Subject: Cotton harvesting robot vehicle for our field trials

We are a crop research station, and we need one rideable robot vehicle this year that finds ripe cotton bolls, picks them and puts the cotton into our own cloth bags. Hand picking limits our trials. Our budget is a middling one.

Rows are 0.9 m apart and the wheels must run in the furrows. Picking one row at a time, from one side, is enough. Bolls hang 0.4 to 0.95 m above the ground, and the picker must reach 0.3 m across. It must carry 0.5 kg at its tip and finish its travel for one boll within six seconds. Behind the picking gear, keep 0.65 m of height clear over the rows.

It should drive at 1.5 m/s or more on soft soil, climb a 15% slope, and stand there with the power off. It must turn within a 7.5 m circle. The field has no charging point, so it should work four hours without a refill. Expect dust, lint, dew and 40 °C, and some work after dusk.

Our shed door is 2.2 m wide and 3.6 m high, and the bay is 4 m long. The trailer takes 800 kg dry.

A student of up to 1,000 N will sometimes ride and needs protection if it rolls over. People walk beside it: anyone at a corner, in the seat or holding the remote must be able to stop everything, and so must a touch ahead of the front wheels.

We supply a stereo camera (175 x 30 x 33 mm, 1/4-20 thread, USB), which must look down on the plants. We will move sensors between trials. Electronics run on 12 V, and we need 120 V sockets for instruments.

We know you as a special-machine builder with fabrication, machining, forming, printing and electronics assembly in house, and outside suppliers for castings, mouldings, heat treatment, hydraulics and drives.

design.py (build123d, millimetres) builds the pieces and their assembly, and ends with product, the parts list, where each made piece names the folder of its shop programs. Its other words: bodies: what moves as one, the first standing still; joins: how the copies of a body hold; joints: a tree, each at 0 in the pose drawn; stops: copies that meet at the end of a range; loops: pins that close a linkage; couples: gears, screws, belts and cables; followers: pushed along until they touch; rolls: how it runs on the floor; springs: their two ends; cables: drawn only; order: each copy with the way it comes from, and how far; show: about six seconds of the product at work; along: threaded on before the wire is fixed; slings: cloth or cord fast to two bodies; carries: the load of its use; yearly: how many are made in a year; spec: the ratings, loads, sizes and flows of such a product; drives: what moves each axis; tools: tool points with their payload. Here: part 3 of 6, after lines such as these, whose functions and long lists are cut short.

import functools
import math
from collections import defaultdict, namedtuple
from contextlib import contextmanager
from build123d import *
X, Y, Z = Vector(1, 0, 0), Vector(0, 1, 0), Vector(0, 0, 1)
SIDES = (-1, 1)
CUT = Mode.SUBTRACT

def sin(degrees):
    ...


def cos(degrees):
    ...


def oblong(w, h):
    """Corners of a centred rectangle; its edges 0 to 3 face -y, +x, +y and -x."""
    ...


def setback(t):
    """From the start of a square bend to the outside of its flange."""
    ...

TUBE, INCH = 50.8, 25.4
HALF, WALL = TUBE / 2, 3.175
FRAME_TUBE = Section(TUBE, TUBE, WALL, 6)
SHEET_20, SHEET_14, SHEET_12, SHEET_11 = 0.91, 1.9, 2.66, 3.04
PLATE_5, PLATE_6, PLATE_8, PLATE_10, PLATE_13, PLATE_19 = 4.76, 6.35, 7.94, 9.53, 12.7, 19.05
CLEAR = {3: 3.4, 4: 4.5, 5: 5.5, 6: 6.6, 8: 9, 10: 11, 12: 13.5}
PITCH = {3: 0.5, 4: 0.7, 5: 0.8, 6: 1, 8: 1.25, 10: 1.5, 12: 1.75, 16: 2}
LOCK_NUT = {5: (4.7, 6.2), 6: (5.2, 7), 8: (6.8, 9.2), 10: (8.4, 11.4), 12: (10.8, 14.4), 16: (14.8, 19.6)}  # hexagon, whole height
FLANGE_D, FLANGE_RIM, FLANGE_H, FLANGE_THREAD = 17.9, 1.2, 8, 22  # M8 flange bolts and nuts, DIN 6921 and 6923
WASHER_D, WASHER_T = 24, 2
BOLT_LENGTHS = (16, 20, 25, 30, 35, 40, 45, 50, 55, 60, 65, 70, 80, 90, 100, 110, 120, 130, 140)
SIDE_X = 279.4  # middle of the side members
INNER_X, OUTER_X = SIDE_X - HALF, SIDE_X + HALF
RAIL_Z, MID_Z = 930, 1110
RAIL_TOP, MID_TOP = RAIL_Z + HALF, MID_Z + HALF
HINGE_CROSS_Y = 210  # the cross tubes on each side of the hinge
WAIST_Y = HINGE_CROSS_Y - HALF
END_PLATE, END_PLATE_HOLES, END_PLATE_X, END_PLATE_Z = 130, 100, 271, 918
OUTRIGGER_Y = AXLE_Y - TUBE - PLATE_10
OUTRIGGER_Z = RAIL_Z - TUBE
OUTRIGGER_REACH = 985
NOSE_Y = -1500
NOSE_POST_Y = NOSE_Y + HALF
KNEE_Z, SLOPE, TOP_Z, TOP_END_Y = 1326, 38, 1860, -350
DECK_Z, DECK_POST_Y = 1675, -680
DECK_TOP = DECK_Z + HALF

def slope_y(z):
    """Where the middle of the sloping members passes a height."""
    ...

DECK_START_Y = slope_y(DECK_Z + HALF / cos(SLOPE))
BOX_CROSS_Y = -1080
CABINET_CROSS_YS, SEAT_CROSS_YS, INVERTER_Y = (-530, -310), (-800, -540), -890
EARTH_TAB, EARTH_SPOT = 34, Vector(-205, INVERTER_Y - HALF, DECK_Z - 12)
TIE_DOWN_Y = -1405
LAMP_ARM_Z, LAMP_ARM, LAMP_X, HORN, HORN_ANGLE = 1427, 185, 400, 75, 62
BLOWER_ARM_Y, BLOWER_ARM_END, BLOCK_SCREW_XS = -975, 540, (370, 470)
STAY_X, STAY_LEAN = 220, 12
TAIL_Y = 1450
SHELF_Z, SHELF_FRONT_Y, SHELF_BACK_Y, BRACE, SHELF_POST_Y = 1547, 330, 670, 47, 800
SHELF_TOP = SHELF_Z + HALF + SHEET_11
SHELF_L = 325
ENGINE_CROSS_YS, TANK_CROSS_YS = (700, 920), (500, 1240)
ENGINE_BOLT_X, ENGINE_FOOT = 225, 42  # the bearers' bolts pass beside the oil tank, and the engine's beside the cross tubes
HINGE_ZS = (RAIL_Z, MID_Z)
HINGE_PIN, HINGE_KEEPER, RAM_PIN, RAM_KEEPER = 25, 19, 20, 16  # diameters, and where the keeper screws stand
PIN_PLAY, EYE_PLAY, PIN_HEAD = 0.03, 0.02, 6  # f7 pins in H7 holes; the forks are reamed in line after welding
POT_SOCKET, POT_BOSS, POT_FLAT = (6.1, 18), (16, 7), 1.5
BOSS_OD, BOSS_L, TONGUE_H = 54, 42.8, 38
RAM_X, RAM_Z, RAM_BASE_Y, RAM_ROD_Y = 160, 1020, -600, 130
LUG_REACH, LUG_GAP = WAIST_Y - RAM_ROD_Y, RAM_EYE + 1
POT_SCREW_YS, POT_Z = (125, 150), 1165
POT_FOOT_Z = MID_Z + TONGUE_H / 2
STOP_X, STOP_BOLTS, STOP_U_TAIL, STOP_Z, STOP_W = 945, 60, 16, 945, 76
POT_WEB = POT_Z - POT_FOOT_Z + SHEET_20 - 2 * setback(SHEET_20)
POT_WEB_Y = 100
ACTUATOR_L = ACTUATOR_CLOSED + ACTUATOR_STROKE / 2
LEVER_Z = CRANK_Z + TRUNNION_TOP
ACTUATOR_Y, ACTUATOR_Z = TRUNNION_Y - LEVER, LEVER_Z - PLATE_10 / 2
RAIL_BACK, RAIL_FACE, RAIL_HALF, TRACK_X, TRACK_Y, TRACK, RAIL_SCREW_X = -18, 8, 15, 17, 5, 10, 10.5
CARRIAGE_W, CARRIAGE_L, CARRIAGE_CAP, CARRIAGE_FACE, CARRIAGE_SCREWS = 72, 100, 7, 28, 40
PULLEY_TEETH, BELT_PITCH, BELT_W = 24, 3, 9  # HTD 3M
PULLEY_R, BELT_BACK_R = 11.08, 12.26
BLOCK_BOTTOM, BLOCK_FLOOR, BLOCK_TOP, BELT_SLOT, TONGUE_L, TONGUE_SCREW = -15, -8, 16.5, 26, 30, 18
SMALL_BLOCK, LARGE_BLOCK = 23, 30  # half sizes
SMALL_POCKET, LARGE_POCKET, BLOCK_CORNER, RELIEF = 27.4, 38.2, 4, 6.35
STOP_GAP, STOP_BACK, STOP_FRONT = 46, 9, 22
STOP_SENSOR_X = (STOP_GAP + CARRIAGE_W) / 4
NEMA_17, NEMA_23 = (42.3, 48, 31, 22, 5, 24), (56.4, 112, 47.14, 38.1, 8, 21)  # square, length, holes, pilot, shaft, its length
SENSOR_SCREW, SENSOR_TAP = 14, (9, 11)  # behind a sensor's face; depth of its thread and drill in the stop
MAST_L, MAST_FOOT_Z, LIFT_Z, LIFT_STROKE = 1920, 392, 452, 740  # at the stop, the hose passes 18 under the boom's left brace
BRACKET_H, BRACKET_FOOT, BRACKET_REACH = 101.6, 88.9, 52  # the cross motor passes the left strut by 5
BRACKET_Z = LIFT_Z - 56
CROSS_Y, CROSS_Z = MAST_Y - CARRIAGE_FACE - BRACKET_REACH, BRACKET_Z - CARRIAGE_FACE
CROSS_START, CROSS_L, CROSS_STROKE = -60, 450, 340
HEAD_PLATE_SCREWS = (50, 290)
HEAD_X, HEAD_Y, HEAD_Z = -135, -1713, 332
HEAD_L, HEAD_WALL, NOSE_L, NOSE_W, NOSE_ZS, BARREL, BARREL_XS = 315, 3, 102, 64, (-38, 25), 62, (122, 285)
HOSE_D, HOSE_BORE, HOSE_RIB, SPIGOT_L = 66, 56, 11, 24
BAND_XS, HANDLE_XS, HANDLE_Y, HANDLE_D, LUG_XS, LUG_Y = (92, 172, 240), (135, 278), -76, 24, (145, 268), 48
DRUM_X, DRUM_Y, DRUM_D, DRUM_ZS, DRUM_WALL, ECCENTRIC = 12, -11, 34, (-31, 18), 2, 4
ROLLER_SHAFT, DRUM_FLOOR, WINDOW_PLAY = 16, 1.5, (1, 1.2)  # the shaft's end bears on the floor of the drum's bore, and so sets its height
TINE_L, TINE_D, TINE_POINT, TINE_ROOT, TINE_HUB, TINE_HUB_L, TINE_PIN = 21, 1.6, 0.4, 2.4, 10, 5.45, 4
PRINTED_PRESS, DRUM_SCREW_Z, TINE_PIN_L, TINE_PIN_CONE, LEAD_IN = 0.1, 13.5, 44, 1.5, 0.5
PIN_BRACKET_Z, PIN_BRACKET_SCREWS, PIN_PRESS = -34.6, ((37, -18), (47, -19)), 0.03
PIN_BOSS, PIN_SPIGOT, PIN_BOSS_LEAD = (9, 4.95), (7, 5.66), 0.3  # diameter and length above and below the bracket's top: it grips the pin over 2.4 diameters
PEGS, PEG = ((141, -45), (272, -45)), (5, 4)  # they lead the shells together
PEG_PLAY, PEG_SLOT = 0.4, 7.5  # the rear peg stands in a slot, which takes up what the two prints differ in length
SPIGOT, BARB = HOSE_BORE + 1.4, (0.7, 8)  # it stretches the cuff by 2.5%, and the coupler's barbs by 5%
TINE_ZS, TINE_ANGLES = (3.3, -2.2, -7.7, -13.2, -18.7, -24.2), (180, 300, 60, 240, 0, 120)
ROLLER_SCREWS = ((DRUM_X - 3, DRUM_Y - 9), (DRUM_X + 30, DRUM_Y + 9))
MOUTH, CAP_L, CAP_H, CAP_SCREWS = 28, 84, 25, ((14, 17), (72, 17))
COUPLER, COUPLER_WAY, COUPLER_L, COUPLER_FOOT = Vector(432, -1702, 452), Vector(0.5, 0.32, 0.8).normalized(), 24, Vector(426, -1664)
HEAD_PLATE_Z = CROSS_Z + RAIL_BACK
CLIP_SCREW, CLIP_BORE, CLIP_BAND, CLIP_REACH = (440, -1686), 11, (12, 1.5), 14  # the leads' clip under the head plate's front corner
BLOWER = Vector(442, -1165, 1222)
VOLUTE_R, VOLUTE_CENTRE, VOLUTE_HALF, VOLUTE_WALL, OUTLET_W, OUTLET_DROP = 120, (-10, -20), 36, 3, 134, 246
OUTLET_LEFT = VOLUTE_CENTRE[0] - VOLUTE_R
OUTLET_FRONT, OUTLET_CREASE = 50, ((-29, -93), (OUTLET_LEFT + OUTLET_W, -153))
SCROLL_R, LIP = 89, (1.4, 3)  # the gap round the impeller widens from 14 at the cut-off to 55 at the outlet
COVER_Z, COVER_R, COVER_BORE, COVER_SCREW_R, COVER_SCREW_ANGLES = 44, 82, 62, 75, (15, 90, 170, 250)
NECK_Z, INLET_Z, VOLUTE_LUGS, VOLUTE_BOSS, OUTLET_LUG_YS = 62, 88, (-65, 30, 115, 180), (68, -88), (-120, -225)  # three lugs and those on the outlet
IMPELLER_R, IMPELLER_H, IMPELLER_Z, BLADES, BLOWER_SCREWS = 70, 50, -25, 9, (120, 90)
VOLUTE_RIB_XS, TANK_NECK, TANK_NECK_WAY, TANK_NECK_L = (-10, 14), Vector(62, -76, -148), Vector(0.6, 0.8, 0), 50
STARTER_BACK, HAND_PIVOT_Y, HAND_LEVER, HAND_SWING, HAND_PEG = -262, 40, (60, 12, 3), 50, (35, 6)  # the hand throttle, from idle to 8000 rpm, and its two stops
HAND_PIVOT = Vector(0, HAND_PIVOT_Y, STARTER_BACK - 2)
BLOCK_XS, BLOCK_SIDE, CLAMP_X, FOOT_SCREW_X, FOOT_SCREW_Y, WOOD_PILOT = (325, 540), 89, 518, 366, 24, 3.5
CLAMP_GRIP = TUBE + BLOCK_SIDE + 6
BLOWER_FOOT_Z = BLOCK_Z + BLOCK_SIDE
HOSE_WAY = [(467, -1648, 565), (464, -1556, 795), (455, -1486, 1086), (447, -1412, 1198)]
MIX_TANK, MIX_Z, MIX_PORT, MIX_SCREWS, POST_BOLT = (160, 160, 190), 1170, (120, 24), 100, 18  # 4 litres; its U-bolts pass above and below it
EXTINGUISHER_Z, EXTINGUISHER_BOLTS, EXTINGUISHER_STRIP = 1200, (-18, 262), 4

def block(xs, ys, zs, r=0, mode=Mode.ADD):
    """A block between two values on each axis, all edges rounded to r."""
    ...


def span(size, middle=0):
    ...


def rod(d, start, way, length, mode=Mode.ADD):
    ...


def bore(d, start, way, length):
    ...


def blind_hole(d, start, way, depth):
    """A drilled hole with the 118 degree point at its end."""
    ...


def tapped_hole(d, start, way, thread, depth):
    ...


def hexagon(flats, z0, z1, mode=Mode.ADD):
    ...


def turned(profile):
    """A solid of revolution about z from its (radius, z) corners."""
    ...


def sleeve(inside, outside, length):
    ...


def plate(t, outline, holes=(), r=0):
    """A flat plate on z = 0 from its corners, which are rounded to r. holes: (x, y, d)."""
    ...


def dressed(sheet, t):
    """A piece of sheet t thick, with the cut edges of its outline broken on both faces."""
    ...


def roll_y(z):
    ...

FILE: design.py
def carriage_slice(z0, z1, track):
    """The carriage's section: round the tracks, with the clamp that the belt runs through. The load rollers and tension screw inside are left out"""
    with BuildPart() as part:
        with BuildSketch(Plane.XY.offset(z0)):
            with Locations((0, (CARRIAGE_FACE - 4) / 2)):
                RectangleRounded(CARRIAGE_W, CARRIAGE_FACE + 4, 3)
            with Locations((0, 0)):
                Rectangle(2 * RAIL_HALF + 1, 2 * RAIL_FACE + 1, mode=CUT)
            with Locations(*((s * TRACK_X, TRACK_Y) for s in SIDES)):
                Circle(track / 2, mode=CUT)
            with Locations((0, (PULLEY_R + BELT_BACK_R) / 2)):
                Rectangle(BELT_W + 0.4, BELT_BACK_R - PULLEY_R + 0.06, mode=CUT)
        extrude(amount=z1 - z0)
    return part.part


def make_carriage():
    with BuildPart() as carriage:
        add(carriage_slice(*span(CARRIAGE_L - 2 * CARRIAGE_CAP), TRACK + 2))
        for x, z in oblong(CARRIAGE_SCREWS, CARRIAGE_SCREWS):
            bore(6, (x, CARRIAGE_FACE, z), -Y, 14)
    return carriage.part


def make_carriage_cap():
    return carriage_slice(*span(CARRIAGE_CAP), TRACK + 0.6)


def make_liner():
    with BuildPart() as liner:
        with BuildSketch():
            Circle(TRACK / 2 + 1)
            Circle(TRACK / 2 + 0.05, mode=CUT)
            with Locations((RAIL_HALF - TRACK_X + 0.5, 0)):
                Rectangle(TRACK, 2 * TRACK, align=(Align.MAX, Align.CENTER), mode=CUT)
        extrude(amount=CARRIAGE_L / 2 - CARRIAGE_CAP, both=True)
    return liner.part


def make_belt(centres):
    """It runs round the origin and z = centres. Its two ends are clamped and tensioned in the carriage; it is drawn closed, without teeth"""
    with BuildPart() as belt:
        with BuildSketch(Plane.YZ):
            with Locations((0, centres / 2)):
                SlotCenterToCenter(centres, 2 * BELT_BACK_R, rotation=90)
                SlotCenterToCenter(centres, 2 * PULLEY_R, rotation=90, mode=CUT)
        extrude(amount=BELT_W / 2, both=True)
    return belt.part


def block_outline(half):
    """An end block's corners: the rail ends at x = -half, and the tongue lies on its back."""
    return [(-half - TONGUE_L, half), (-half - TONGUE_L, -RAIL_BACK), (-half, -RAIL_BACK), (-half, -half), (half, -half), (half, half)]


def block_blank(half):
    with BuildSketch() as blank:
        Polygon(*block_outline(half), align=None)
        fillet(blank.vertices().group_by(Axis.X)[-1], BLOCK_CORNER)
        with Locations((-half, -RAIL_BACK - RELIEF / 2)):
            Circle(RELIEF / 2, mode=CUT)  # relief for the rail's corner
    return blank.sketch


def block_pocket(half, d):
    with BuildSketch() as pocket:
        Circle(d / 2)
        Rectangle(half + 12, BELT_SLOT, align=(Align.MAX, Align.CENTER))
    return pocket.sketch


def end_block(half, pocket, holes):
    with BuildPart() as end:
        extrude(Plane.XY.offset(BLOCK_BOTTOM) * block_blank(half), amount=BLOCK_TOP - BLOCK_BOTTOM, dir=Z)
        extrude(Plane.XY.offset(BLOCK_FLOOR) * block_pocket(half, pocket), amount=BLOCK_TOP - BLOCK_FLOOR, dir=Z, mode=CUT)
        for x, y, d in holes:
            bore(d, (x, y, BLOCK_TOP), -Z, BLOCK_TOP - BLOCK_BOTTOM)
        for s in SIDES:
            bore(CLEAR[5], (-half - TONGUE_SCREW, half, s * RAIL_SCREW_X), -Y, half + RAIL_BACK)
        if half == SMALL_BLOCK:
            bore(3, (SENSOR_SCREW - half, -half, 0), Y, half - BELT_SLOT / 2 + 3)
    return end.part


def make_idler_block():
    return end_block(SMALL_BLOCK, SMALL_POCKET, [(0, 0, 6)])


def make_cross_block():
    return end_block(SMALL_BLOCK, SMALL_POCKET, [(x, y, CLEAR[3]) for x, y in oblong(NEMA_17[2], NEMA_17[2])])


def make_lift_block():
    return end_block(LARGE_BLOCK, LARGE_POCKET, [(x, y, 5) for x, y in oblong(NEMA_23[2], NEMA_23[2])])


def make_lift_stop_blank():
    half, inner, back = CARRIAGE_W / 2, STOP_GAP / 2, RAIL_BACK - STOP_BACK
    return plate(PLATE_19, [(-half, back), (half, back), (half, STOP_FRONT), (inner, STOP_FRONT), (inner, RAIL_BACK), (-inner, RAIL_BACK), (-inner, STOP_FRONT), (-half, STOP_FRONT)])


def make_lift_stop():
    with BuildPart() as stop:
        add(make_lift_stop_blank())
        for s in SIDES:
            bore(CLEAR[5], (s * RAIL_SCREW_X, RAIL_BACK, PLATE_19 / 2), -Y, STOP_BACK)
        tapped_hole(3, (STOP_SENSOR_X, STOP_FRONT, SENSOR_SCREW), -Y, *SENSOR_TAP)
    return stop.part


def make_limit_sensor():
    """It lies on z = 0 under one screw, and looks along -x."""
    with BuildPart() as sensor:
        block((1 - SENSOR_SCREW, 8), span(9), (0, 4.5), 0.8)
        bore(3.2, (0, 0, 0), Z, 6)
    return sensor.part


def make_stepper(size):
    side, length, holes, pilot, shaft, _ = size
    with BuildPart() as motor:
        with BuildSketch() as face:
            Rectangle(side, side)
            chamfer(face.vertices(), 4)
        extrude(amount=-length)
        rod(pilot, (0, 0, 0), Z, 1.6)
        for x, y in oblong(holes, holes):
            if size == NEMA_17:
                bore(3, (x, y, 0), -Z, 4.5)
            else:
                bore(5.1, (x, y, 0), -Z, 5)
                block(span(14, x + math.copysign(2, x)), span(14, y + math.copysign(2, y)), (-length, -5), mode=CUT)
        bore(shaft + 0.06, (0, 0, 1.6), -Z, length - 4)
    return motor.part


def make_stepper_shaft(size):
    _, length, _, _, d, out = size
    with BuildPart() as shaft:
        rod(d, (0, 0, out), -Z, out + length - 5.7)
        block((d / 2 - 0.5, d), span(d), (3, out), mode=CUT)
    return shaft.part


def make_lift_brake():
    with BuildPart() as brake:
        rod(52, (0, 0, -NEMA_23[1]), -Z, 36)
        chamfer(brake.edges().group_by(Axis.Z)[0], 2)
    return brake.part


def pulley(hole, hub):
    """Its teeth are centred on z = 0; a hub with a set screw stands above them."""
    with BuildPart() as wheel:
        with BuildSketch():
            Circle(PULLEY_R)
            with PolarLocations(PULLEY_R - 0.3, PULLEY_TEETH):
                Circle(0.95, mode=CUT)
        extrude(amount=5.15, both=True)
        for s in SIDES:
            rod(25.4, (0, 0, s * 5.15), Z * s, 1.2)
        if hub:
            rod(16, (0, 0, 6.35), Z, 7.5)
            bore(4, (0, 0, 10.1), X, 8)
        bore(hole, (0, 0, -7), Z, 22)
    return wheel.part


def make_bearing_inner():
    return sleeve(8, 10.6, 5)


def make_bearing_outer():
    return sleeve(10.7, 16, 5)


def make_idler_pulley():
    return pulley(15.99, False)


def make_lift_pulley():
    return pulley(NEMA_23[4], hub=True)


def make_cross_pulley():
    return pulley(NEMA_17[4], hub=True)


def make_idler_spacer():
    return sleeve(8.1, 10.4, 3)


def make_idler_screw():
    with BuildPart() as screw:
        add(turned([(0, -25.5), (3, -25.5), (3, -16), (4, -16), (4, 0), (6.5, 0), (6.5, 5.5), (0, 5.5)]))
        hexagon(4, 2, 5.5, CUT)
    return screw.part


def bracket_screws():
    """On the upright, and on the foot."""
    square = oblong(CARRIAGE_SCREWS, CARRIAGE_SCREWS)
    return [(x, PLATE_8, LIFT_Z - BRACKET_Z + z) for x, z in square], [(x, BRACKET_REACH + y, PLATE_8) for x, y in square]


def make_arm_bracket():
    with BuildPart() as angle:
        with BuildSketch(Plane.YZ):
            Polygon((0, 0), (BRACKET_FOOT, 0), (BRACKET_FOOT, PLATE_8), (PLATE_8, PLATE_8), (PLATE_8, BRACKET_H), (0, BRACKET_H), align=None)
        extrude(amount=CARRIAGE_W / 2, both=True)
        for spots, way in zip(bracket_screws(), (-Y, -Z)):
            for spot in spots:
                bore(CLEAR[6], spot, way, PLATE_8)
    return angle.part


def make_arm_gusset():
    foot, high = BRACKET_FOOT - PLATE_8, BRACKET_H - PLATE_8
    return plate(PLATE_5, [(0, 0), (foot, 0), (foot, 3), (3, high), (0, high)])


def head_plate_holes():
    """For the rail, the head and the hose coupler."""
    return ([(x, CROSS_Y + s * RAIL_SCREW_X) for x in HEAD_PLATE_SCREWS for s in SIDES], [(HEAD_X + x, HEAD_Y + LUG_Y) for x in LUG_XS],
            [(COUPLER_FOOT.X + s * 20, COUPLER_FOOT.Y) for s in SIDES])


def make_head_plate_blank():
    back, notch, front, wide = CROSS_Y + 20, CROSS_Y - 19, HEAD_Y + BARREL / 2 + 7, -1697
    left, right = CROSS_START + TONGUE_L + 5, CROSS_START + CROSS_L - TONGUE_L - 5
    outline = [(-100, front), (365, front), (385, wide), (466, wide), (456, notch), (right, notch), (right, back), (left, back), (left, notch), (-100, notch)]
    holes = [(x, y, CLEAR[5]) for spots in head_plate_holes() for x, y in spots] + [(*CLIP_SCREW, 5)]
    return plate(PLATE_5, [(x, y - CROSS_Y) for x, y in outline], [(x, y - CROSS_Y, d) for x, y, d in holes], r=4)


def make_head_plate():
    return dressed(make_head_plate_blank(), PLATE_5)


def make_lead_clip():
    """It lies on z = 0 under one screw, and the leads run through it along y."""
    wide, thick = CLIP_BAND
    middle = Vector(CLIP_REACH, -wide / 2, CLIP_BORE / 2 + thick)
    with BuildPart() as clip:
        block((-wide / 2, CLIP_REACH + 2), span(wide), (0, 2 * thick))
        rod(CLIP_BORE + 2 * thick - 0.1, middle, Y, wide)
        bore(CLIP_BORE, middle, Y, wide)
        bore(CLEAR[5], (0, 0, 0), Z, 2 * thick)
    return clip.part


# ================================================================ Picking head


def head_section(x, grow):
    """The head's outline at x, grown by grow: square at the nose, round from the barrel on."""
    nose = x <= NOSE_L
    w, (z0, z1), r = (NOSE_W, NOSE_ZS, 8) if nose else (BARREL, span(BARREL), 24)
    with BuildSketch(Plane.YZ.offset(x)) as section:
        with Locations((0, (z0 + z1) / 2)):
            RectangleRounded(w + 2 * grow, z1 - z0 + 2 * grow, r + grow)
    return section.sketch


@functools.cache
def head_body():
    with BuildPart() as handle:
        with BuildLine():
            FilletPolyline((HANDLE_XS[0], -20), (HANDLE_XS[0] + 14, HANDLE_Y), (HANDLE_XS[1] - 14, HANDLE_Y), (HANDLE_XS[1], -20), radius=22)
        with BuildSketch(Plane((HANDLE_XS[0], -20, 0), x_dir=Z, z_dir=(14, HANDLE_Y + 20, 0))):
            RectangleRounded(HANDLE_D, HANDLE_D, 10)
        sweep()
        split(bisect_by=Plane.YZ.offset(BARREL_XS[1]), keep=Keep.BOTTOM)  # it ends at the collar, as the lower shell does
    stations = (0, NOSE_L, *BARREL_XS)
    with BuildPart() as head:
        loft([head_section(x, 0) for x in stations], ruled=True)
        add(handle.part)
        rod(HOSE_D + 6, (BARREL_XS[1], 0, 0), X, HEAD_L - BARREL_XS[1])
        rod(SPIGOT, (HEAD_L, 0, 0), X, SPIGOT_L)
        loft([head_section(x, -HEAD_WALL) for x in stations], ruled=True, mode=CUT)
        bore(HOSE_BORE - 2 * HEAD_WALL, (BARREL_XS[1], 0, 0), X, HEAD_L)
        block((0, MOUTH), (-NOSE_W, 8 - NOSE_W / 2), (NOSE_ZS[0] + 6, NOSE_ZS[1] - 6), mode=CUT)
    return head.part


def handle_screws():
    return [(x, HANDLE_Y) for x in (HANDLE_XS[0] + 40, HANDLE_XS[1] - 40)]

def make_upper_shell():
    roof, lug_top = NOSE_ZS[1], HEAD_PLATE_Z - PLATE_5 - HEAD_Z
    lee, wall, post_foot = DRUM_X + DRUM_D / 2 + 2, HEAD_WALL - NOSE_W / 2, PIN_BRACKET_Z + SHEET_12
    with BuildPart() as flange:  # under the head plate
        block((LUG_XS[0] - 11, LUG_XS[1] + 11), (BARREL / 2 - 2, LUG_Y + 10), (0, lug_top))
        for x in BAND_XS[1:]:
            block(span(14, x), span(5, BARREL / 2), (0, lug_top), mode=CUT)
    with BuildPart() as shell:
        add(head_body())
        block((0, BARREL_XS[1]), span(HEAD_L), (-HEAD_L, 0), mode=CUT)
        add(flange.part)
        with BuildSketch(Plane.XY.offset(post_foot)):  # the post for the pin's bracket stands in the drum's lee, and strips the lint off it
            Polygon((lee, wall + 1), (lee + 35, wall + 1), (lee + 20, DRUM_Y), (lee, DRUM_Y), align=None)
        extrude(amount=roof - 1 - post_foot, dir=Z)
        block((lee, lee + 35), (wall - 1, wall + 2), (0, roof - 5))
        for x, y in PIN_BRACKET_SCREWS:
            bore(2.2, (x, y, post_foot), Z, 9)
        with BuildSketch():
            with Locations(PEGS[0]):
                Circle((PEG[0] + PEG_PLAY) / 2)
            with Locations(PEGS[1]):
                SlotOverall(PEG_SLOT, PEG[0] + PEG_PLAY)
        extrude(amount=PEG[1] + 0.5, mode=CUT)
        for k in range(4):  # finger grips
            bore(14, (sum(HANDLE_XS) / 2 + 16 * k - 24, HANDLE_Y - HANDLE_D, HANDLE_D / 2 + 5), Y, 2 * HANDLE_D)
        for x in LUG_XS:
            bore(CLEAR[5], (x, LUG_Y, 0), Z, lug_top)
        for x, y in handle_screws():
            bore(2.2, (x, y, 0), Z, 10)
        for x, y, d in ((DRUM_X, DRUM_Y, 8), *((x, y, CLEAR[3]) for x, y in (*ROLLER_SCREWS, *CAP_SCREWS))):
            bore(d, (x, y, roof), -Z, HEAD_WALL + 1)
    return shell.part


def make_lower_shell():
    floor = NOSE_ZS[0]
    with BuildPart() as shell:
        add(head_body())
        block((0, BARREL_XS[1]), span(HEAD_L), (-HEAD_L, 0), mode=Mode.INTERSECT)
        for x, y in PIN_BRACKET_SCREWS:
            bore(7, (x, y, floor), Z, HEAD_WALL + 1)  # room for their heads
        bore(PIN_SPIGOT[0] + 0.8, (DRUM_X - ECCENTRIC, DRUM_Y, floor), Z, HEAD_WALL + 1)  # and for the pin's boss
        for x, y in PEGS:
            add(turned([(0, 0), (PEG[0] / 2, 0), (PEG[0] / 2, PEG[1] - 1), (PEG[0] / 2 - 1, PEG[1]), (0, PEG[1])]).moved(Pos(x, y, 0)))
        for x, y in handle_screws():
            bore(CLEAR[3], (x, y, 0), -Z, 4)
            bore(6.5, (x, y, -4), -Z, HANDLE_D)
    return shell.part


def make_nose_cap():
    with BuildPart() as cap:
        with BuildSketch():
            with Locations((CAP_L / 2, -3)):
                RectangleRounded(CAP_L, NOSE_W - 6, 8)
        extrude(amount=CAP_H)
        fillet(cap.edges().group_by(Axis.Z)[-1], 4)
        block((2.5, CAP_L - 2), span(34, DRUM_Y), (0, CAP_H - 2.5), mode=CUT)
        for x, y in CAP_SCREWS:
            bore(2.2, (x, y, 0), Z, 9)
        bore(7, (CAP_L, DRUM_Y, 11), -X, 3)
        for x, y in ((14, -3), (40, -18), (40, 12), (66, -3)):  # dimples
            bore(7, (x, y, CAP_H), -Z, 1)
    return cap.part


def make_roller_motor():
    """A worm gear motor on z = 0; its shaft points down from the origin."""
    with BuildPart() as motor:
        block((-9, 37), span(32), (0, 22), 2)
        rod(21, (37, 0, 11), X, 28)
        bore(6.06, (0, 0, 0), Z, 18)
        for x, y in ROLLER_SCREWS:
            bore(3, (x - DRUM_X, y - DRUM_Y, 0), Z, 7)
    return motor.part


def make_roller_shaft():
    with BuildPart() as shaft:
        rod(6, (0, 0, 17.9), -Z, 17.9 + ROLLER_SHAFT)
        block((-4, -2.5), span(6), (-ROLLER_SHAFT, -4), mode=CUT)
    return shaft.part


def tine_window(k):
    """The middle of a tine's window, from the drum's axis."""
    return Vector(cos(TINE_ANGLES[k]), sin(TINE_ANGLES[k]), 0) * (DRUM_D - DRUM_WALL) / 2 + Z * TINE_ZS[k]


def make_drum():
    (low, high), seat = DRUM_ZS, NOSE_ZS[1] - ROLLER_SHAFT
    with BuildPart() as drum:
        rod(DRUM_D, (0, 0, low), Z, high - low)
        bore(DRUM_D - 2 * DRUM_WALL, (0, 0, low), Z, seat - DRUM_FLOOR - low)
        with BuildSketch(Plane.XY.offset(high)):
            Circle(3 - PRINTED_PRESS / 2)
            with Locations((PRINTED_PRESS / 2 - 2.5, 0)):
                Rectangle(2, 6, align=(Align.MAX, Align.CENTER), mode=CUT)
        extrude(amount=seat - high, mode=CUT)
        add(turned([(0, high), (3 + LEAD_IN, high), (2, high - 1 - LEAD_IN), (0, high - 1 - LEAD_IN)]), mode=CUT)
        bore(2.2, (0, 0, DRUM_SCREW_Z), -X, DRUM_D)  # a screw bears on the shaft's flat
        bore(6.5, (-12, 0, DRUM_SCREW_Z), -X, DRUM_D)
        for k, angle in enumerate(TINE_ANGLES):
            with Locations(Location(tine_window(k), (0, 0, angle))):
                Box(2 * DRUM_WALL, *(TINE_D + play for play in WINDOW_PLAY), mode=CUT)
    return drum.part


def make_tine():
    with BuildPart() as tine:
        rod(TINE_D, (TINE_ROOT, 0, 0), X, TINE_L - TINE_ROOT)
        chamfer(tine.edges().filter_by(GeomType.CIRCLE), TINE_POINT)
    return tine.part


def make_tine_hub():
    with BuildPart() as hub:
        Cylinder(TINE_HUB / 2, TINE_HUB_L)
        Hole((TINE_PIN + 0.03) / 2)
        chamfer(hub.edges().filter_by(GeomType.CIRCLE).group_by(SortBy.RADIUS)[0], LEAD_IN)
        bore(TINE_D + 0.1, (0, 0, 0), X, TINE_HUB)
    return hub.part


def make_tine_pin():
    r = TINE_PIN / 2
    return turned([(0, 0), (r - 0.3, 0), (r, 0.6), (r, TINE_PIN_L - TINE_PIN_CONE), (r / 2, TINE_PIN_L), (0, TINE_PIN_L)])


def make_pin_boss():
    """Its shoulder, z = 0, is welded onto the bracket; the tines' hubs rest on its top."""
    (collar, high), (spigot, low), r = PIN_BOSS, PIN_SPIGOT, (TINE_PIN - PIN_PRESS) / 2
    return turned([(r, -low), (spigot / 2 - LEAD_IN, -low), (spigot / 2, LEAD_IN - low), (spigot / 2, 0), (collar / 2, 0), (collar / 2, high), (r + PIN_BOSS_LEAD, high), (r, high - PIN_BOSS_LEAD)])


def make_pin_bracket():
    """Carries the tines' pin from the upper shell, so that the lower one comes off by itself."""
    x, y = DRUM_X - ECCENTRIC, DRUM_Y
    holes = [(x, y, PIN_SPIGOT[0] + 0.3), *((*spot, CLEAR[3]) for spot in PIN_BRACKET_SCREWS)]
    return plate(SHEET_12, [(x - 8, y - 8), (30, -24), (53, -24), (53, -13), (x + 8, y + 8), (x - 8, y + 8)], holes, r=2)


def make_band(station):
    """A worm-drive band round the head, with its screw housing on top."""
    outer, inner = (head_section(station, grow).moved(Pos(-station, 0, 0)) for grow in (0.7, 0))
    top = outer.bounding_box().max.Z
    with BuildPart() as clip:
        extrude(outer - inner, amount=6, both=True)
        block(span(12), (-8, 10), (top - 0.4, top + 7), 1)
    return clip.part


def make_hose_clip():
    with BuildPart() as clip:
        add(sleeve(HOSE_D, HOSE_D + 1.4, 12))
        block((HOSE_D / 2 + 0.2, HOSE_D / 2 + 8), span(18), (0, 12))
    return clip.part


# ================================================================ Hose and blower


def ribbed_hose(points, start, end):
    """A ribbed hose through points, with a plain cuff at each end. Its thin folded wall is drawn solid round a smooth bore"""
    line = Wire([Edge.make_line(points[0], points[0] + start * SPIGOT_L),
                 Edge.make_spline([points[0] + start * SPIGOT_L, *points[1:-1], points[-1] - end * SPIGOT_L], [start, end]),
                 Edge.make_line(points[-1] - end * SPIGOT_L, points[-1])])
    count = 2 * round((line.length - 2 * SPIGOT_L) / HOSE_RIB)
    runs = [0, *(SPIGOT_L + (line.length - 2 * SPIGOT_L) * k / count for k in range(count + 1)), line.length]
    planes, across = [], Vector(0, 1, 0) if abs(start.Y) < 0.9 else X
    for run in runs:
        way = line.tangent_at(run / line.length)
        across = (across - way * across.dot(way)).normalized()
        planes.append(Plane(line.position_at(run / line.length), x_dir=across, z_dir=way))
    outside = [Wire.make_circle(HOSE_D / 2 - 3.5 * (k % 2 == 0 < k < count + 2), plane) for k, plane in enumerate(planes)]
    inside = [Wire.make_circle(HOSE_BORE / 2, plane) for plane in planes[:2] + planes[3:-2:2] + planes[-2:]]
    skins = [Face.make_surface_from_curves(a.edge(), b.edge()) for rings in (outside, inside) for a, b in zip(rings, rings[1:])]
    with BuildPart() as hose:
        add(Solid(Shell([*skins, *(Face(outside[k], [inside[k]]) for k in (0, -1))])).fix())
    return hose.part


def make_hose_bend():
    tail = Vector(HEAD_X + HEAD_L, HEAD_Y, HEAD_Z)
    return ribbed_hose([tail, tail + Vector(125, -4, 8), COUPLER - COUPLER_WAY * COUPLER_L / 2], X, COUPLER_WAY)


def make_suction_hose():
    return ribbed_hose([COUPLER + COUPLER_WAY * COUPLER_L / 2, *map(Vector, HOSE_WAY), BLOWER - Y * INLET_Z], COUPLER_WAY, Y)


def make_hose_coupler():
    """Joins the two hoses, and stands on the head plate; its origin is its foot."""
    middle, tip, r = COUPLER - COUPLER_FOOT - Z * HEAD_PLATE_Z, COUPLER_L / 2 + SPIGOT_L, SPIGOT / 2
    spigot = [(r, tip - BARB[1]), (r + BARB[0], tip - BARB[1]), (r - 1, tip), (0, tip)]
    spigots = turned(spigot + [(x, -z) for x, z in spigot[::-1]])
    toward_post = Z * (middle.Z - 12) - middle
    ear = (toward_post - COUPLER_WAY * toward_post.dot(COUPLER_WAY)).normalized()
    with BuildPart() as coupler:
        block(span(56), span(18), (0, 8), 1)
        block(span(26), (-6, 9), (0, middle.Z - 6), 2)
        rod(34, middle + ear * (HOSE_D / 2 + 6) - COUPLER_WAY * COUPLER_L / 2, COUPLER_WAY, COUPLER_L)  # joins the post to the collar
        bore(HOSE_D + 2, middle - COUPLER_WAY * 60, COUPLER_WAY, 120)  # room for the cuffs
        rod(HOSE_D + 8, middle - COUPLER_WAY * COUPLER_L / 2, COUPLER_WAY, COUPLER_L)
        add(spigots.moved(at(middle, COUPLER_WAY)))
        bore(HOSE_BORE - 6, middle - COUPLER_WAY * 50, COUPLER_WAY, 100)
        for s in SIDES:
            bore(CLEAR[5], (s * 20, 0, 0), Z, 8)
    return coupler.part


def volute_outline(grow):
    cx, cy = VOLUTE_CENTRE
    with BuildSketch() as outline:
        with Locations((cx, cy)):
            Circle(VOLUTE_R + grow)
        with Locations((cx - VOLUTE_R - grow, cy)):
            Rectangle(OUTLET_W + 2 * grow, OUTLET_DROP + cy, align=(Align.MIN, Align.MAX))
    return outline.sketch


def volute_lugs():
    rim = [(VOLUTE_CENTRE[0] + (VOLUTE_R + 4.5) * cos(a), VOLUTE_CENTRE[1] + (VOLUTE_R + 4.5) * sin(a)) for a in VOLUTE_LUGS]
    return rim + [(OUTLET_LEFT - 4.5, y) for y in OUTLET_LUG_YS]


def cover_screws():
    return [(COVER_SCREW_R * cos(a), COVER_SCREW_R * sin(a)) for a in COVER_SCREW_ANGLES]


def volute_cup(side, grow):
    """One half of the casing, grown by grow; in front its outlet stands out."""
    with BuildPart() as cup:
        extrude(volute_outline(grow), amount=VOLUTE_HALF + grow, dir=Z * side)
        fillet(cup.faces().sort_by(Axis.Z)[-1 if side > 0 else 0].edges().filter_by(lambda edge: edge.center().Y > 1 - OUTLET_DROP), 14 + grow)
    if side < 0:
        return cup.part
    (top_x, top), (right, low), left = *OUTLET_CREASE, OUTLET_LEFT - grow
    with BuildPart() as duct:
        with BuildSketch():
            Polygon((left, -OUTLET_DROP), (right + grow, -OUTLET_DROP), (right + grow, low + 26 + grow), (top_x + 8 + grow, top + 13 + grow), (left, top + 13 + grow), align=None)
        extrude(amount=OUTLET_FRONT + grow)
        chamfer(duct.faces().sort_by(Axis.Z)[-1].edges().filter_by(lambda edge: edge.center().Y > low + 26), 13)
        add(cup.part)
    return duct.part


def scroll_wall():
    """From the cut-off round to where it meets the casing, which is nearest to the shaft there."""
    away = -Vector(VOLUTE_CENTRE).normalized()
    centre = Vector(VOLUTE_CENTRE) + away * (VOLUTE_R - VOLUTE_WALL - SCROLL_R)
    right, tongue = OUTLET_LEFT + OUTLET_W, centre.Y - SCROLL_R - 4
    with BuildSketch() as wall:
        with Locations(centre):
            Circle(SCROLL_R + VOLUTE_WALL - 0.5)
            with Locations((0, 30)):
                Rectangle(VOLUTE_R, 50, align=Align.MIN)  # solid where the two walls run together
            Circle(SCROLL_R, mode=CUT)
        Polygon((right - 1, 0), (right - 1, -2 * VOLUTE_R), (2 * VOLUTE_R, 0), centre + away * (SCROLL_R + 10) + X * 25, align=None, mode=Mode.INTERSECT)
        with Locations((right - VOLUTE_WALL, tongue)):
            Rectangle(VOLUTE_WALL, tongue - VOLUTE_CENTRE[1] + VOLUTE_R, align=(Align.MIN, Align.MAX))
        with Locations((right + 1, tongue)):
            Circle(4.2)
    return wall.sketch


def volute_half(side, hole):
    with BuildPart() as inner_walls:
        extrude(scroll_wall(), amount=VOLUTE_HALF - 1, dir=Z * side)
        add(volute_cup(side, -1), mode=Mode.INTERSECT)
    with BuildPart() as half:
        add(volute_cup(side, 0))
        add(volute_cup(side, -VOLUTE_WALL), mode=CUT)
        add(inner_walls.part)
        for x, y in volute_lugs():
            rod(13, (x, y, 0), Z * side, 12)
        rod(15, (*VOLUTE_BOSS, 0), Z * side, VOLUTE_HALF - 2)
        if side > 0:  # a lip, which lies in the rear half's rebate
            extrude(volute_outline(LIP[0] - VOLUTE_WALL) - volute_outline(-VOLUTE_WALL), amount=LIP[1], dir=-Z)
        else:
            extrude(volute_outline(LIP[0] + 0.2 - VOLUTE_WALL) - volute_outline(-VOLUTE_WALL - 0.2), amount=LIP[1] + 0.2, dir=-Z, mode=CUT)
        for x, y in (*volute_lugs(), VOLUTE_BOSS):
            bore(hole, (x, y, 0), Z * side, 12)
    return half.part


def make_front_volute():
    rim = VOLUTE_CENTRE[1] + VOLUTE_R
    with BuildPart() as ribs:  # two, from the cover's seat over the top edge
        with BuildSketch(*(Plane.YZ.offset(x) for x in VOLUTE_RIB_XS)):
            Polygon((COVER_R, 8), (rim + 4, 8), (rim + 4, VOLUTE_HALF - 2), (rim - 6, COVER_Z + 3), (COVER_R + 2, COVER_Z + 3), align=None)
        extrude(amount=2.5, both=True)
        add(volute_cup(1, -1), mode=CUT)
    with BuildPart() as volute:
        add(volute_half(1, CLEAR[4]))
        add(ribs.part)
        add(turned([(0, VOLUTE_HALF - VOLUTE_WALL), (COVER_R + 6, VOLUTE_HALF - VOLUTE_WALL), (COVER_R + 6, VOLUTE_HALF), (COVER_R, COVER_Z), (0, COVER_Z)]))  # seat of the inlet cover
        bore(2 * COVER_BORE, (0, 0, 20), Z, OUTLET_FRONT)
        bore(2 * COVER_R + 1, (0, 0, COVER_Z), Z, OUTLET_FRONT)
        for x, y in cover_screws():
            bore(3.5, (x, y, COVER_Z), -Z, 12)
        rod(22, (*VOLUTE_BOSS, VOLUTE_HALF - 2), Z, 4)
        bore(9.5, (*VOLUTE_BOSS, 12), Z, VOLUTE_HALF)
    return volute.part


def make_inlet_cover():
    """It comes off to clear the impeller."""
    seat, neck, flange = SPIGOT / 2 + 0.2, HOSE_D / 2 + 2, COVER_Z + VOLUTE_WALL
    with BuildPart() as cover:
        add(turned([(COVER_BORE, COVER_Z), (COVER_R, COVER_Z), (COVER_R - 1, flange), (COVER_SCREW_R - 7, flange), (44, VOLUTE_HALF + 20), (neck, VOLUTE_HALF + 22), (neck, NECK_Z),
                    (seat, NECK_Z), (seat, VOLUTE_HALF + 18)]))
        for x, y in cover_screws():
            bore(CLEAR[4], (x, y, COVER_Z), Z, VOLUTE_WALL)
    return cover.part


def make_inlet_adapter():
    spigot, collar, start, end = SPIGOT / 2, HOSE_D / 2, VOLUTE_HALF + 18, INLET_Z + SPIGOT_L
    return turned([(spigot - 3, start), (spigot, start), (spigot, NECK_Z), (collar, NECK_Z), (collar, INLET_Z), (spigot, INLET_Z), (spigot, end - 1), (spigot - 1, end), (spigot - 3, end)])


def make_rear_volute():
    with BuildPart() as volute:
        add(volute_half(-1, 3.5))
        block(span(OUTLET_W - 30, OUTLET_LEFT + OUTLET_W / 2), (-OUTLET_DROP, 6 - OUTLET_DROP), (-VOLUTE_HALF - 6, 1 - VOLUTE_HALF), 1)  # holds the bag's strap
        for x, y, d in ((0, 0, 20), *((x, y, CLEAR[5]) for x, y in oblong(*BLOWER_SCREWS))):
            bore(d, (x, y, -VOLUTE_HALF), Z, VOLUTE_WALL)
    return volute.part


def make_impeller():
    with BuildPart() as impeller:
        add(turned([(0, 0), (IMPELLER_R, 0), (IMPELLER_R, 4), (24, 6), (19, 34), (13, 34), (13, 16), (0, 16)]))
        with BuildSketch(Plane.XZ) as blade:
            Polygon((16, 3), (IMPELLER_R - 0.5, 3), (IMPELLER_R - 0.5, 0.8 * IMPELLER_H), (44, IMPELLER_H), (16, 33), align=None)
        vane = extrude(blade.sketch, amount=1.5, both=True, mode=Mode.PRIVATE)
        with PolarLocations(0, BLADES):
            add(vane)
        with BuildSketch():
            Circle(5.02)
            with Locations((4.02, 0)):
                Rectangle(2, 10, align=(Align.MIN, Align.CENTER), mode=CUT)
        extrude(amount=16, mode=CUT)
    return impeller.part


def make_blower_shaft():
    with BuildPart() as shaft:
        add(turned([(0, -110), (7, -110), (7, IMPELLER_Z), (5, IMPELLER_Z), (5, IMPELLER_Z + 15.5), (4, IMPELLER_Z + 15.5), (4, IMPELLER_Z + 30), (0, IMPELLER_Z + 30)]))
        block((4, 6), span(10), (IMPELLER_Z, IMPELLER_Z + 16), mode=CUT)
    return shaft.part


def make_large_washer():
    return sleeve(8.4, WASHER_D, WASHER_T)


def make_blower_engine():
    """Flange, crankcase, starter housing and foot of the two-stroke engine, with the stud, friction nut and stops of its hand throttle."""
    back, foot = -VOLUTE_HALF, BLOWER_FOOT_Z - BLOWER.Z
    arm = BLOWER.Y - BLOWER_ARM_Y
    (_, wide, thick), (reach, peg) = HAND_LEVER, HAND_PEG
    stop = HAND_SWING / 2 + math.degrees(math.asin((wide + peg) / 2 / reach))
    with BuildPart() as engine:
        with BuildSketch(Plane.XY.offset(back)):
            with Locations((0, 25)):
                SlotOverall(226, 176, rotation=90)
        extrude(amount=-34)
        fillet(engine.faces().sort_by(Axis.Z)[0].edges(), 8)
        block(span(96), (-50, 60), (-215, back - 20), 20)
        block(span(150), (-10, 150), (STARTER_BACK, -172), 22)
        rod(16, HAND_PIVOT, Z, 4)
        rod(6, HAND_PIVOT, -Z, thick)
        rod(20, HAND_PIVOT - Z * thick, -Z, 8)
        for s in SIDES:
            rod(peg, HAND_PIVOT + Vector(s * reach * sin(stop), reach * cos(stop), 4), -Z, thick + 6)
        block((-60, -20), (foot, -40), span(70, arm))
        block((-90, BLOCK_XS[1] - BLOWER.X), (foot, foot + 6), span(80, arm))
        bore(14.1, (0, 0, back), -Z, 74.1)
        for x, y in oblong(*BLOWER_SCREWS):
            bore(5, (x, y, back), -Z, 14)
        for s in SIDES:
            bore(CLEAR[5], (FOOT_SCREW_X - BLOWER.X, foot, arm + s * FOOT_SCREW_Y), Y, 6)
            bore(10, (s * 34, 116, back), -Z, 14)  # the flange's own screws lie in these
    return engine.part


def make_hand_throttle():
    """It turns about the origin, under z = 0, and stands at idle."""
    length, wide, thick = HAND_LEVER
    knob = Vector(-sin(HAND_SWING / 2), cos(HAND_SWING / 2), 0) * length
    with BuildPart() as lever:
        with BuildSketch():
            with Locations(knob / 2):
                SlotCenterToCenter(length, wide, rotation=90 + HAND_SWING / 2)
            Circle(3.05, mode=CUT)
        extrude(amount=-thick)
        rod(16, knob, -Z, 22)
        fillet(lever.edges().group_by(Axis.Z)[0], 5)
    return lever.part


def make_engine_cover():
    with BuildPart() as cover:
        block(span(164), (-20, 165), (-172, -VOLUTE_HALF - 34), 22)
        block((-118, -70), (30, 110), (-150, -92), 8)  # over the carburettor and its air filter
        block(span(96), (-50, 60), (-215, -VOLUTE_HALF), mode=CUT)
        for k in range(5):
            block((76, 82), span(7, 50 + 16 * k), (-150, -100), mode=CUT)  # cooling slots
    return cover.part


def make_plug_boot():
    with BuildPart() as boot:
        rod(26, (46, 165, -136), Y, 28)
        fillet(boot.edges().group_by(Axis.Y)[-1], 11)
    return boot.part


def make_blower_tank():
    with BuildPart() as tank:
        block((-18, 88), (-116, -50), (-172, -76), 26)
        rod(36, TANK_NECK, TANK_NECK_WAY, TANK_NECK_L)
    return tank.part


def make_tank_cap():
    with BuildPart() as cap:
        rod(42, (0, 0, 0), Z, 20)
        fillet(cap.edges().group_by(Axis.Z)[-1], 4)
        with PolarLocations(22, 10):
            Cylinder(2.5, 40, mode=CUT)  # finger flutes
    return cap.part


def make_mix_tank():
    """The blower's large tank; its back is x = 0."""
    (deep, wide, high), (port_x, port_z) = MIX_TANK, MIX_PORT
    with BuildPart() as tank:
        block((0, deep), span(wide), (0, high), 20)
        block((4, deep - 4), span(wide - 8), (4, high - 4), 16, CUT)
        for s in SIDES:
            rod(20, (2, s * MIX_SCREWS / 2, high / 2), X, 16)
            bore(8, (0, s * MIX_SCREWS / 2, high / 2), X, 14)
        rod(50, (deep / 2 + 10, 0, high - 2), Z, 25)
        rod(6, (port_x, 2 - wide / 2, port_z), -Y, 16)  # outlet
    return tank.part


def make_mix_plate():
    half, high = MIX_SCREWS / 2 + 15, MIX_TANK[2]
    low, top = -POST_BOLT - 14, high + POST_BOLT + 14
    holes = [(s * x, y, CLEAR[8]) for s in SIDES for x, y in ((STOP_BOLTS / 2, -POST_BOLT), (STOP_BOLTS / 2, high + POST_BOLT), (MIX_SCREWS / 2, high / 2))]
    return plate(PLATE_5, [(-half, low), (half, low), (half, top), (-half, top)], holes, r=8)


def make_extinguisher():
    """It stands along x in a bracket with a quick-release band; both are drawn as one solid"""
    with BuildPart() as extinguisher:
        block((-32, 276), span(80), (0, EXTINGUISHER_STRIP))
        block((-4, 3), span(60), (0, 80))
        add(turned([(0, 0), (55, 0), (55, 215), (16, 245), (16, 300), (0, 300)]).moved(at((0, 0, 58), X)))
        rod(114, (100, 0, 58), X, 20)  # band
        block((290, 322), span(24), (40, 130), 3)  # handle
        for x in EXTINGUISHER_BOLTS:
            for s in SIDES:
                bore(CLEAR[8], (x, s * STOP_BOLTS / 2, 0), Z, EXTINGUISHER_STRIP)
    return extinguisher.part


def make_starter_grip():
    with BuildPart() as grip:
        block((75, 97), (75, 145), (-250, -226), 8)
    return grip.part


def pilot_holes():
    """For the screws from below, and for those of the blower's foot: place, way in, depth."""
    return ([((x - BLOCK_XS[0], 0, 0), Z, 37) for x in BLOCK_SCREW_XS]
            + [((FOOT_SCREW_X - BLOCK_XS[0], s * FOOT_SCREW_Y, BLOCK_SIDE), -Z, 34) for s in SIDES])


def make_wood_block():
    with BuildPart() as wood:
        block((0, BLOCK_XS[1] - BLOCK_XS[0]), span(BLOCK_SIDE), (0, BLOCK_SIDE))
        for hole in pilot_holes():
            blind_hole(WOOD_PILOT, *hole)
    return wood.part


def make_g_clamp():
    """Its anvil bears down at the origin."""
    heel = -CLAMP_GRIP - 40
    with BuildPart() as clamp:
        with BuildSketch(Plane.XZ) as frame:
            Polygon((-14, 0), (14, 0), (14, 12), (36, 12), (36, heel), (-16, heel), (-16, heel - 30), (66, heel - 30), (66, 40), (-14, 40), align=None)
            fillet(frame.vertices().group_by(Axis.X)[-1], 28)
        extrude(amount=10, both=True)
        rod(30, (0, 0, heel), -Z, 30)
        bore(16, (0, 0, heel), -Z, 30)
    return clamp.part


def make_clamp_screw():
    with BuildPart() as screw:
        rod(28, (0, 0, 0), -Z, 10)
        rod(16, (0, 0, 0), -Z, 180)
        rod(12, (-42, 0, -170), X, 84)
    return screw.part


# ================================================================ Putting it together

PLACES = defaultdict(list)  # piece: the place of each copy
BODIES = defaultdict(list)  # body: its copies
STEPS = [[]]  # the order of assembly; a group that is built aside lies on top
BODY = []  # the body being built lies on top
JOINS = []


def at(point, way=Z, x=None):
    """The place at a point with its z along way."""
    return Plane(point, x_dir=x, z_dir=way).location


def xyz(vector):
    return [round(value, 4) for value in vector]


def point(place, x, y, z):
    return (place * Pos(x, y, z)).position


def heading(place, way=Z):
    return point(place, *way) - place.position


def name_copy(piece, place, body=None):
    PLACES[piece].append(place)
    copy = f"{piece}-{len(PLACES[piece])}"
    BODIES[body or BODY[-1]].append(copy)
    return copy


def step(copies, way, travel):
    STEPS[-1].append({"put": list(copies), "from": xyz(way), "travel": travel})


def put(piece, *places, way=None, travel=60):
    """Puts copies of a piece, from way or along their own z, and gives their names."""
    copies = [name_copy(piece, place) for place in places]
    ways = [xyz(way or heading(place)) for place in places]
    for k, side in enumerate(ways):
        if side not in ways[:k]:
            step([copy for copy, other in zip(copies, ways) if other == side], side, travel)
    return copies if len(copies) > 1 else copies[0]


def by_path(*moves):
    """The last step's way in has corners; the moves lead from its place outward."""
    STEPS[-1][-1] = {"put": STEPS[-1][-1]["put"], "path": [xyz(move) for move in moves]}


def put_unit(place, parts, way, travel=100):
    """Puts the parts of one bought unit together. parts: names, or (name, body) for those that move."""
    copies = [name_copy(part, place) if isinstance(part, str) else name_copy(part[0], place, part[1]) for part in parts]
    step(copies, way, travel)
    return copies


def put_in_place(piece, place, how):
    copy = name_copy(piece, place)
    STEPS[-1].append({"put": [copy], "in_place": how})
    return copy


@contextmanager
def building(body):
    BODY.append(body)
    yield
    BODY.pop()


@contextmanager
def aside(title, way, travel=150):
    """What is put inside is built on the bench, and then goes in as one."""
    STEPS.append([])
    yield
    steps = STEPS.pop()
    STEPS[-1].append({"group": title, "steps": steps})
    step(["@" + title], way, travel)


def join(how, copy, *others):
    JOINS.extend([copy, other, how] for other in others)


def weld(copy, *others):
    join("weld", copy, *others)  # MIG fillets in steel, TIG in aluminium


def drive_in(kind, d, length, place, spots, way=Z, room=5):
    """Bolts or screws into tapped holes, with thread lock; spots and way, toward their heads, are in the coordinates of place."""
    return put(f"{kind} M{d}x{length}", *(place * at(spot, way) for spot in spots), travel=length + room)


def screw_from_tube(place, spots, way, section=FRAME_TUBE):
    """Cap screws from inside a tube into the unit that stands on it; spots lie on the unit's face."""
    drive_in("Screw", 8, 16, place, [Vector(spot) + way * section.wall for spot in spots], way, section.h)


def bolt_through(d, grip, place, spots, way=Z, cap=False):
    """Bolts with their heads at spots, and lock nuts on the far side of grip; cap screws stand inside a tube, and where no socket has room.
    Through both walls of a leg or outrigger they are drawn up to 8 N m."""
    length = next(n for n in BOLT_LENGTHS if n >= grip + LOCK_NUT[d][1] + PITCH[d])
    drive_in("Screw" if cap else "Bolt", d, length, place, spots, way, TUBE if cap else 5)
    put(f"Lock nut M{d}", *(place * at(Vector(spot) - way * grip, -way) for spot in spots), travel=round(length - grip + 3))


def bolt_perforated(grip, place, spots, way=Z, cap=False):
    """M8 flange bolts and serrated flange nuts. Their rims bear beside the walls of perforated tube, which takes 10 N m (6 kN) so without a dent."""
    length = next(n for n in BOLT_LENGTHS if n >= grip + FLANGE_H + PITCH[8])
    drive_in("Screw" if cap else "Flange bolt", 8, length, place, spots, way, TUBE if cap else 5)
    put("Flange nut M8", *(place * at(Vector(spot) - way * grip, -way) for spot in spots), travel=round(length - grip + 3))


HERE = Location()


def side_member(s, y, z, angle=0):
    """A tube of one side frame that starts at y, z and rises at angle; its own z points along x."""
    return at((s * SIDE_X, y, z), X, (0, cos(angle), sin(angle)))


def cross(y, z, drilled=None, turn=Z):
    """A tube between the side frames; drilled points to what is screwed to it."""
    return put("Drilled cross tube" if drilled else "Cross tube", at((-INNER_X, y, z), drilled or turn, X), way=X)


def ram_lugs(beam, y, way):
    for s in SIDES:
        for z in (RAM_Z - LUG_GAP / 2 - PLATE_6, RAM_Z + LUG_GAP / 2):
            weld(put("Ram lug", at((s * RAM_X, y, z), Z, way.cross(Z)), way=-way), beam)


def front_side(s):
    way = X * s
    rail = put("Front rail", side_member(s, NOSE_Y, RAIL_Z), way=way)
    nose = put("Nose post", side_member(s, NOSE_POST_Y, RAIL_TOP, 90), way=way)
    slope = put("Slope", side_member(s, NOSE_POST_Y, KNEE_Z, SLOPE), way=way)
    posts = put("Deck post", *(side_member(s, y, RAIL_TOP, 90) for y in (DECK_POST_Y, -HINGE_CROSS_Y)), way=way)
    mid = put("Front mid rail", side_member(s, DECK_POST_Y + HALF, MID_Z), way=way)
    deck = put("Deck rail", side_member(s, DECK_START_Y, DECK_Z), way=way)
    top = put("Top rail", side_member(s, slope_y(TOP_Z), TOP_Z), way=way)
    short = put("Top post", side_member(s, TOP_END_Y - HALF, DECK_TOP, 90), way=way)
    weld(rail, nose, *posts)
    weld(slope, nose, deck, top)
    weld(mid, *posts)
    weld(deck, *posts, short)
    weld(top, short)
    for member, z in ((deck, DECK_Z), (top, TOP_Z)):
        weld(put("Roll sleeve", at((s * INNER_X, roll_y(z), z), way)), member)
    return dict(rail=rail, slope=slope, post=posts[0], hinge_post=posts[1], mid=mid, deck=deck)


def rear_side(s):
    way = X * s
    rail = put("Rear rail", side_member(s, WAIST_Y, RAIL_Z), way=way)
    post = put("Hinge post", side_member(s, HINGE_CROSS_Y, RAIL_TOP, 90), way=way)
    mid = put("Rear mid rail", side_member(s, WAIST_Y, MID_Z), way=way)
    brace = put("Rear brace", side_member(s, SHELF_BACK_Y, SHELF_Z, -BRACE), way=way)
    prop = put("Shelf post", side_member(s, SHELF_POST_Y, MID_TOP, 90), way=way)
    shelf = put("Shelf rail", side_member(s, SHELF_FRONT_Y, SHELF_Z), way=way)
    weld(post, rail, mid)
    weld(brace, rail, mid, prop, shelf)
    weld(prop, mid)
    return dict(rail=rail, post=post, mid=mid, shelf=shelf)


def outrigger_and_plates(sides, end, y):
    weld(put("Outrigger", at((-OUTRIGGER_REACH, end * OUTRIGGER_Y, OUTRIGGER_Z), Z, X), way=-Z), *(side["rail"] for side in sides))
    for s, side in zip(SIDES, sides):
        weld(put("End plate", at((s * END_PLATE_X, y, END_PLATE_Z), Y * end, X)), side["rail"])


def front_frame():
    far = front_side(-1)
    lower, upper, beam = cross(-HINGE_CROSS_Y, RAIL_Z), cross(-HINGE_CROSS_Y, MID_Z), cross(DECK_POST_Y, RAM_Z)
    back = cross(-HINGE_CROSS_Y, DECK_Z)
    ties = [(lower, "rail"), (upper, "hinge_post"), (beam, "post"), (back, "deck"), (cross(NOSE_POST_Y, RAIL_Z), "rail"), (cross(BOX_CROSS_Y, RAIL_Z, -Y), "rail"),
            (cross(slope_y(DECK_Z), DECK_Z, -Vector(0, cos(SLOPE), sin(SLOPE))), "slope"),
            *((cross(y, MID_Z, Z), "mid") for y in CABINET_CROSS_YS), *((cross(y, DECK_Z, Z), "deck") for y in SEAT_CROSS_YS), (cross(INVERTER_Y, DECK_Z, -Z), "deck")]
    weld(put("Earth tab", Pos(EARTH_SPOT), way=-Z), ties[-1][0])
    near = front_side(1)
    for copy, member in ties:
        weld(copy, far[member], near[member])
    outrigger_and_plates((far, near), -1, NOSE_Y)
    for tie, z in zip((lower, upper), HINGE_ZS):
        for s in SIDES:
            weld(put("Fork plate", at((0, 0, z + s * HALF + (s - 1) * PLATE_8 / 2), Z, -X), way=Y), tie)
    ram_lugs(beam, RAM_BASE_Y, -Y)
    for s, side in zip(SIDES, (far, near)):
        weld(put("Tie down", at((s * SIDE_X - PLATE_8 / 2, TIE_DOWN_Y, RAIL_Z - HALF), X, Y), way=-Z), side["rail"])
        root = at((s * OUTER_X, slope_y(LAMP_ARM_Z), LAMP_ARM_Z), -Y * s, X * s)
        weld(put("Lamp arm", root, way=X * s), side["slope"], put("Lamp horn", root * Pos(LAMP_ARM, 0, 0) * Rot(0, 0, HORN_ANGLE), way=X * s))
    weld(put("Blower arm", at((INNER_X, BLOWER_ARM_Y, RAIL_TOP + HALF), Z, X)), near["rail"])
    stays = put("Hood stay", *(at((s * STAY_X, -HINGE_CROSS_Y, DECK_TOP), X, (0, sin(STAY_LEAN), cos(STAY_LEAN))) for s in SIDES), way=Z)
    weld(back, *stays)
    weld(put("Hood", HOOD_AT), *stays)


def rear_frame():
    far = rear_side(-1)
    lower, beam, upper = (cross(HINGE_CROSS_Y, z) for z in (RAIL_Z, RAM_Z, MID_Z))
    ties = [(lower, "rail"), (beam, "post"), (upper, "mid"), (cross(TAIL_Y - HALF, RAIL_Z), "rail"), (cross(SHELF_FRONT_Y + HALF, SHELF_Z), "shelf"),
            *((cross(y, RAIL_Z, Z), "rail") for y in TANK_CROSS_YS)]
    for y in ENGINE_CROSS_YS:
        ties.append((put("Engine cross tube", Pos(-INNER_X, y, MID_Z), way=X), "mid"))
        weld(ties[-1][0], *put("Crush sleeve", *(Pos(s * ENGINE_BOLT_X, y, MID_Z - HALF) for s in SIDES)))
    near = rear_side(1)
    for copy, member in ties:
        weld(copy, far[member], near[member])
    outrigger_and_plates((far, near), 1, TAIL_Y)
    for tie, z in zip((lower, upper), HINGE_ZS):
        with aside("lower tongue" if tie == lower else "upper tongue", -Y, 60):  # welded on the bench, and then bored on the mill
            boss = put("Hinge boss", Pos(0, 0, z - BOSS_L / 2))
            tongues = [put("Tongue plate", Pos(0, 0, z + s * (TONGUE_H - PLATE_8) / 2 - PLATE_8 / 2), way=Z * s, travel=20) for s in SIDES]
            weld(boss, *tongues)
        weld(tie, *tongues)  # a mandrel through both bores keeps them in line
    ram_lugs(beam, RAM_ROD_Y, Y)
    shelf = put("Shelf", Pos(0, SHELF_FRONT_Y + SHELF_L / 2 - 1, SHELF_TOP - SHEET_11))
    weld(shelf, far["shelf"], near["shelf"], put("Heat shield", at((0, SHELF_FRONT_Y + SHELF_L - 10, SHELF_TOP), -Y, X), way=Z))
    weld(put("Battery tray", BATTERY_AT * Pos(0, 0, -PLATE_5), way=X), near["rail"])
    weld(put("Cooler tray", COOLER_AT * Pos(0, 0, -PLATE_5), way=-X), far["rail"])
    post = put("Actuator post", side_member(-1, ACTUATOR_Y, MID_TOP, 90), way=-X)
    weld(post, far["mid"], put("Actuator lug", at((-ACTUATOR_L, ACTUATOR_Y, LEVER_Z - PLATE_10), Z, Y), way=-X))
    for z in HINGE_ZS:
        for s in SIDES:
            join("press", put("Hinge bush", at((0, 0, z + s * BOSS_L / 2), Z * s), travel=25), f"Hinge boss-{HINGE_ZS.index(z) + 1}")


def pin_ram(s, y, way):
    head = at((s * RAM_X, y, RAM_Z + LUG_GAP / 2 + PLATE_6), Z, way)
    put("Ram pin", head, travel=43)
    drive_in("Screw", 5, 12, head, [(0, RAM_KEEPER, PIN_HEAD)])


def rams():
    for s, side in zip(SIDES, ("right", "left")):
        put_unit(at((s * RAM_X, RAM_BASE_Y, RAM_Z), X * s, Y), [("Ram barrel", f"{side} ram"), ("Ram rod", f"{side} ram rod")], Y, 700)
        pin_ram(s, RAM_BASE_Y, -X)

def steering():
    for z in HINGE_ZS:
        head = at((0, 0, z + HALF + PLATE_8), Z, -X)
        put("Hinge pin", head, travel=72)
        if z == RAIL_Z:
            by_path(Z * 72, -Y * 420, -Z * 300)
        drive_in("Screw", 5, 12, head, [(0, HINGE_KEEPER, PIN_HEAD)])
    with building("rear"):
        for s in SIDES:
            pin_ram(s, RAM_ROD_Y, X)
        with aside("angle sensor", Z, 30):
            put("Pot bracket", at((0, POT_WEB_Y, POT_FOOT_Z + setback(SHEET_20) + POT_WEB / 2), -Y, X))
            put_unit(Pos(0, 0, POT_Z + SHEET_20), ["Potentiometer", ("Potentiometer shaft", "front")], Z, 30)
            put("Panel nut M8", at((0, 0, POT_Z), -Z), travel=30)
        drive_in("Screw", 5, 8, HERE, [(0, y, POT_FOOT_Z + SHEET_20) for y in POT_SCREW_YS])
    put("Set screw M4x6", head * at((POT_FLAT + 6, 0, PIN_HEAD + POT_BOSS[1] / 2), X), travel=12)
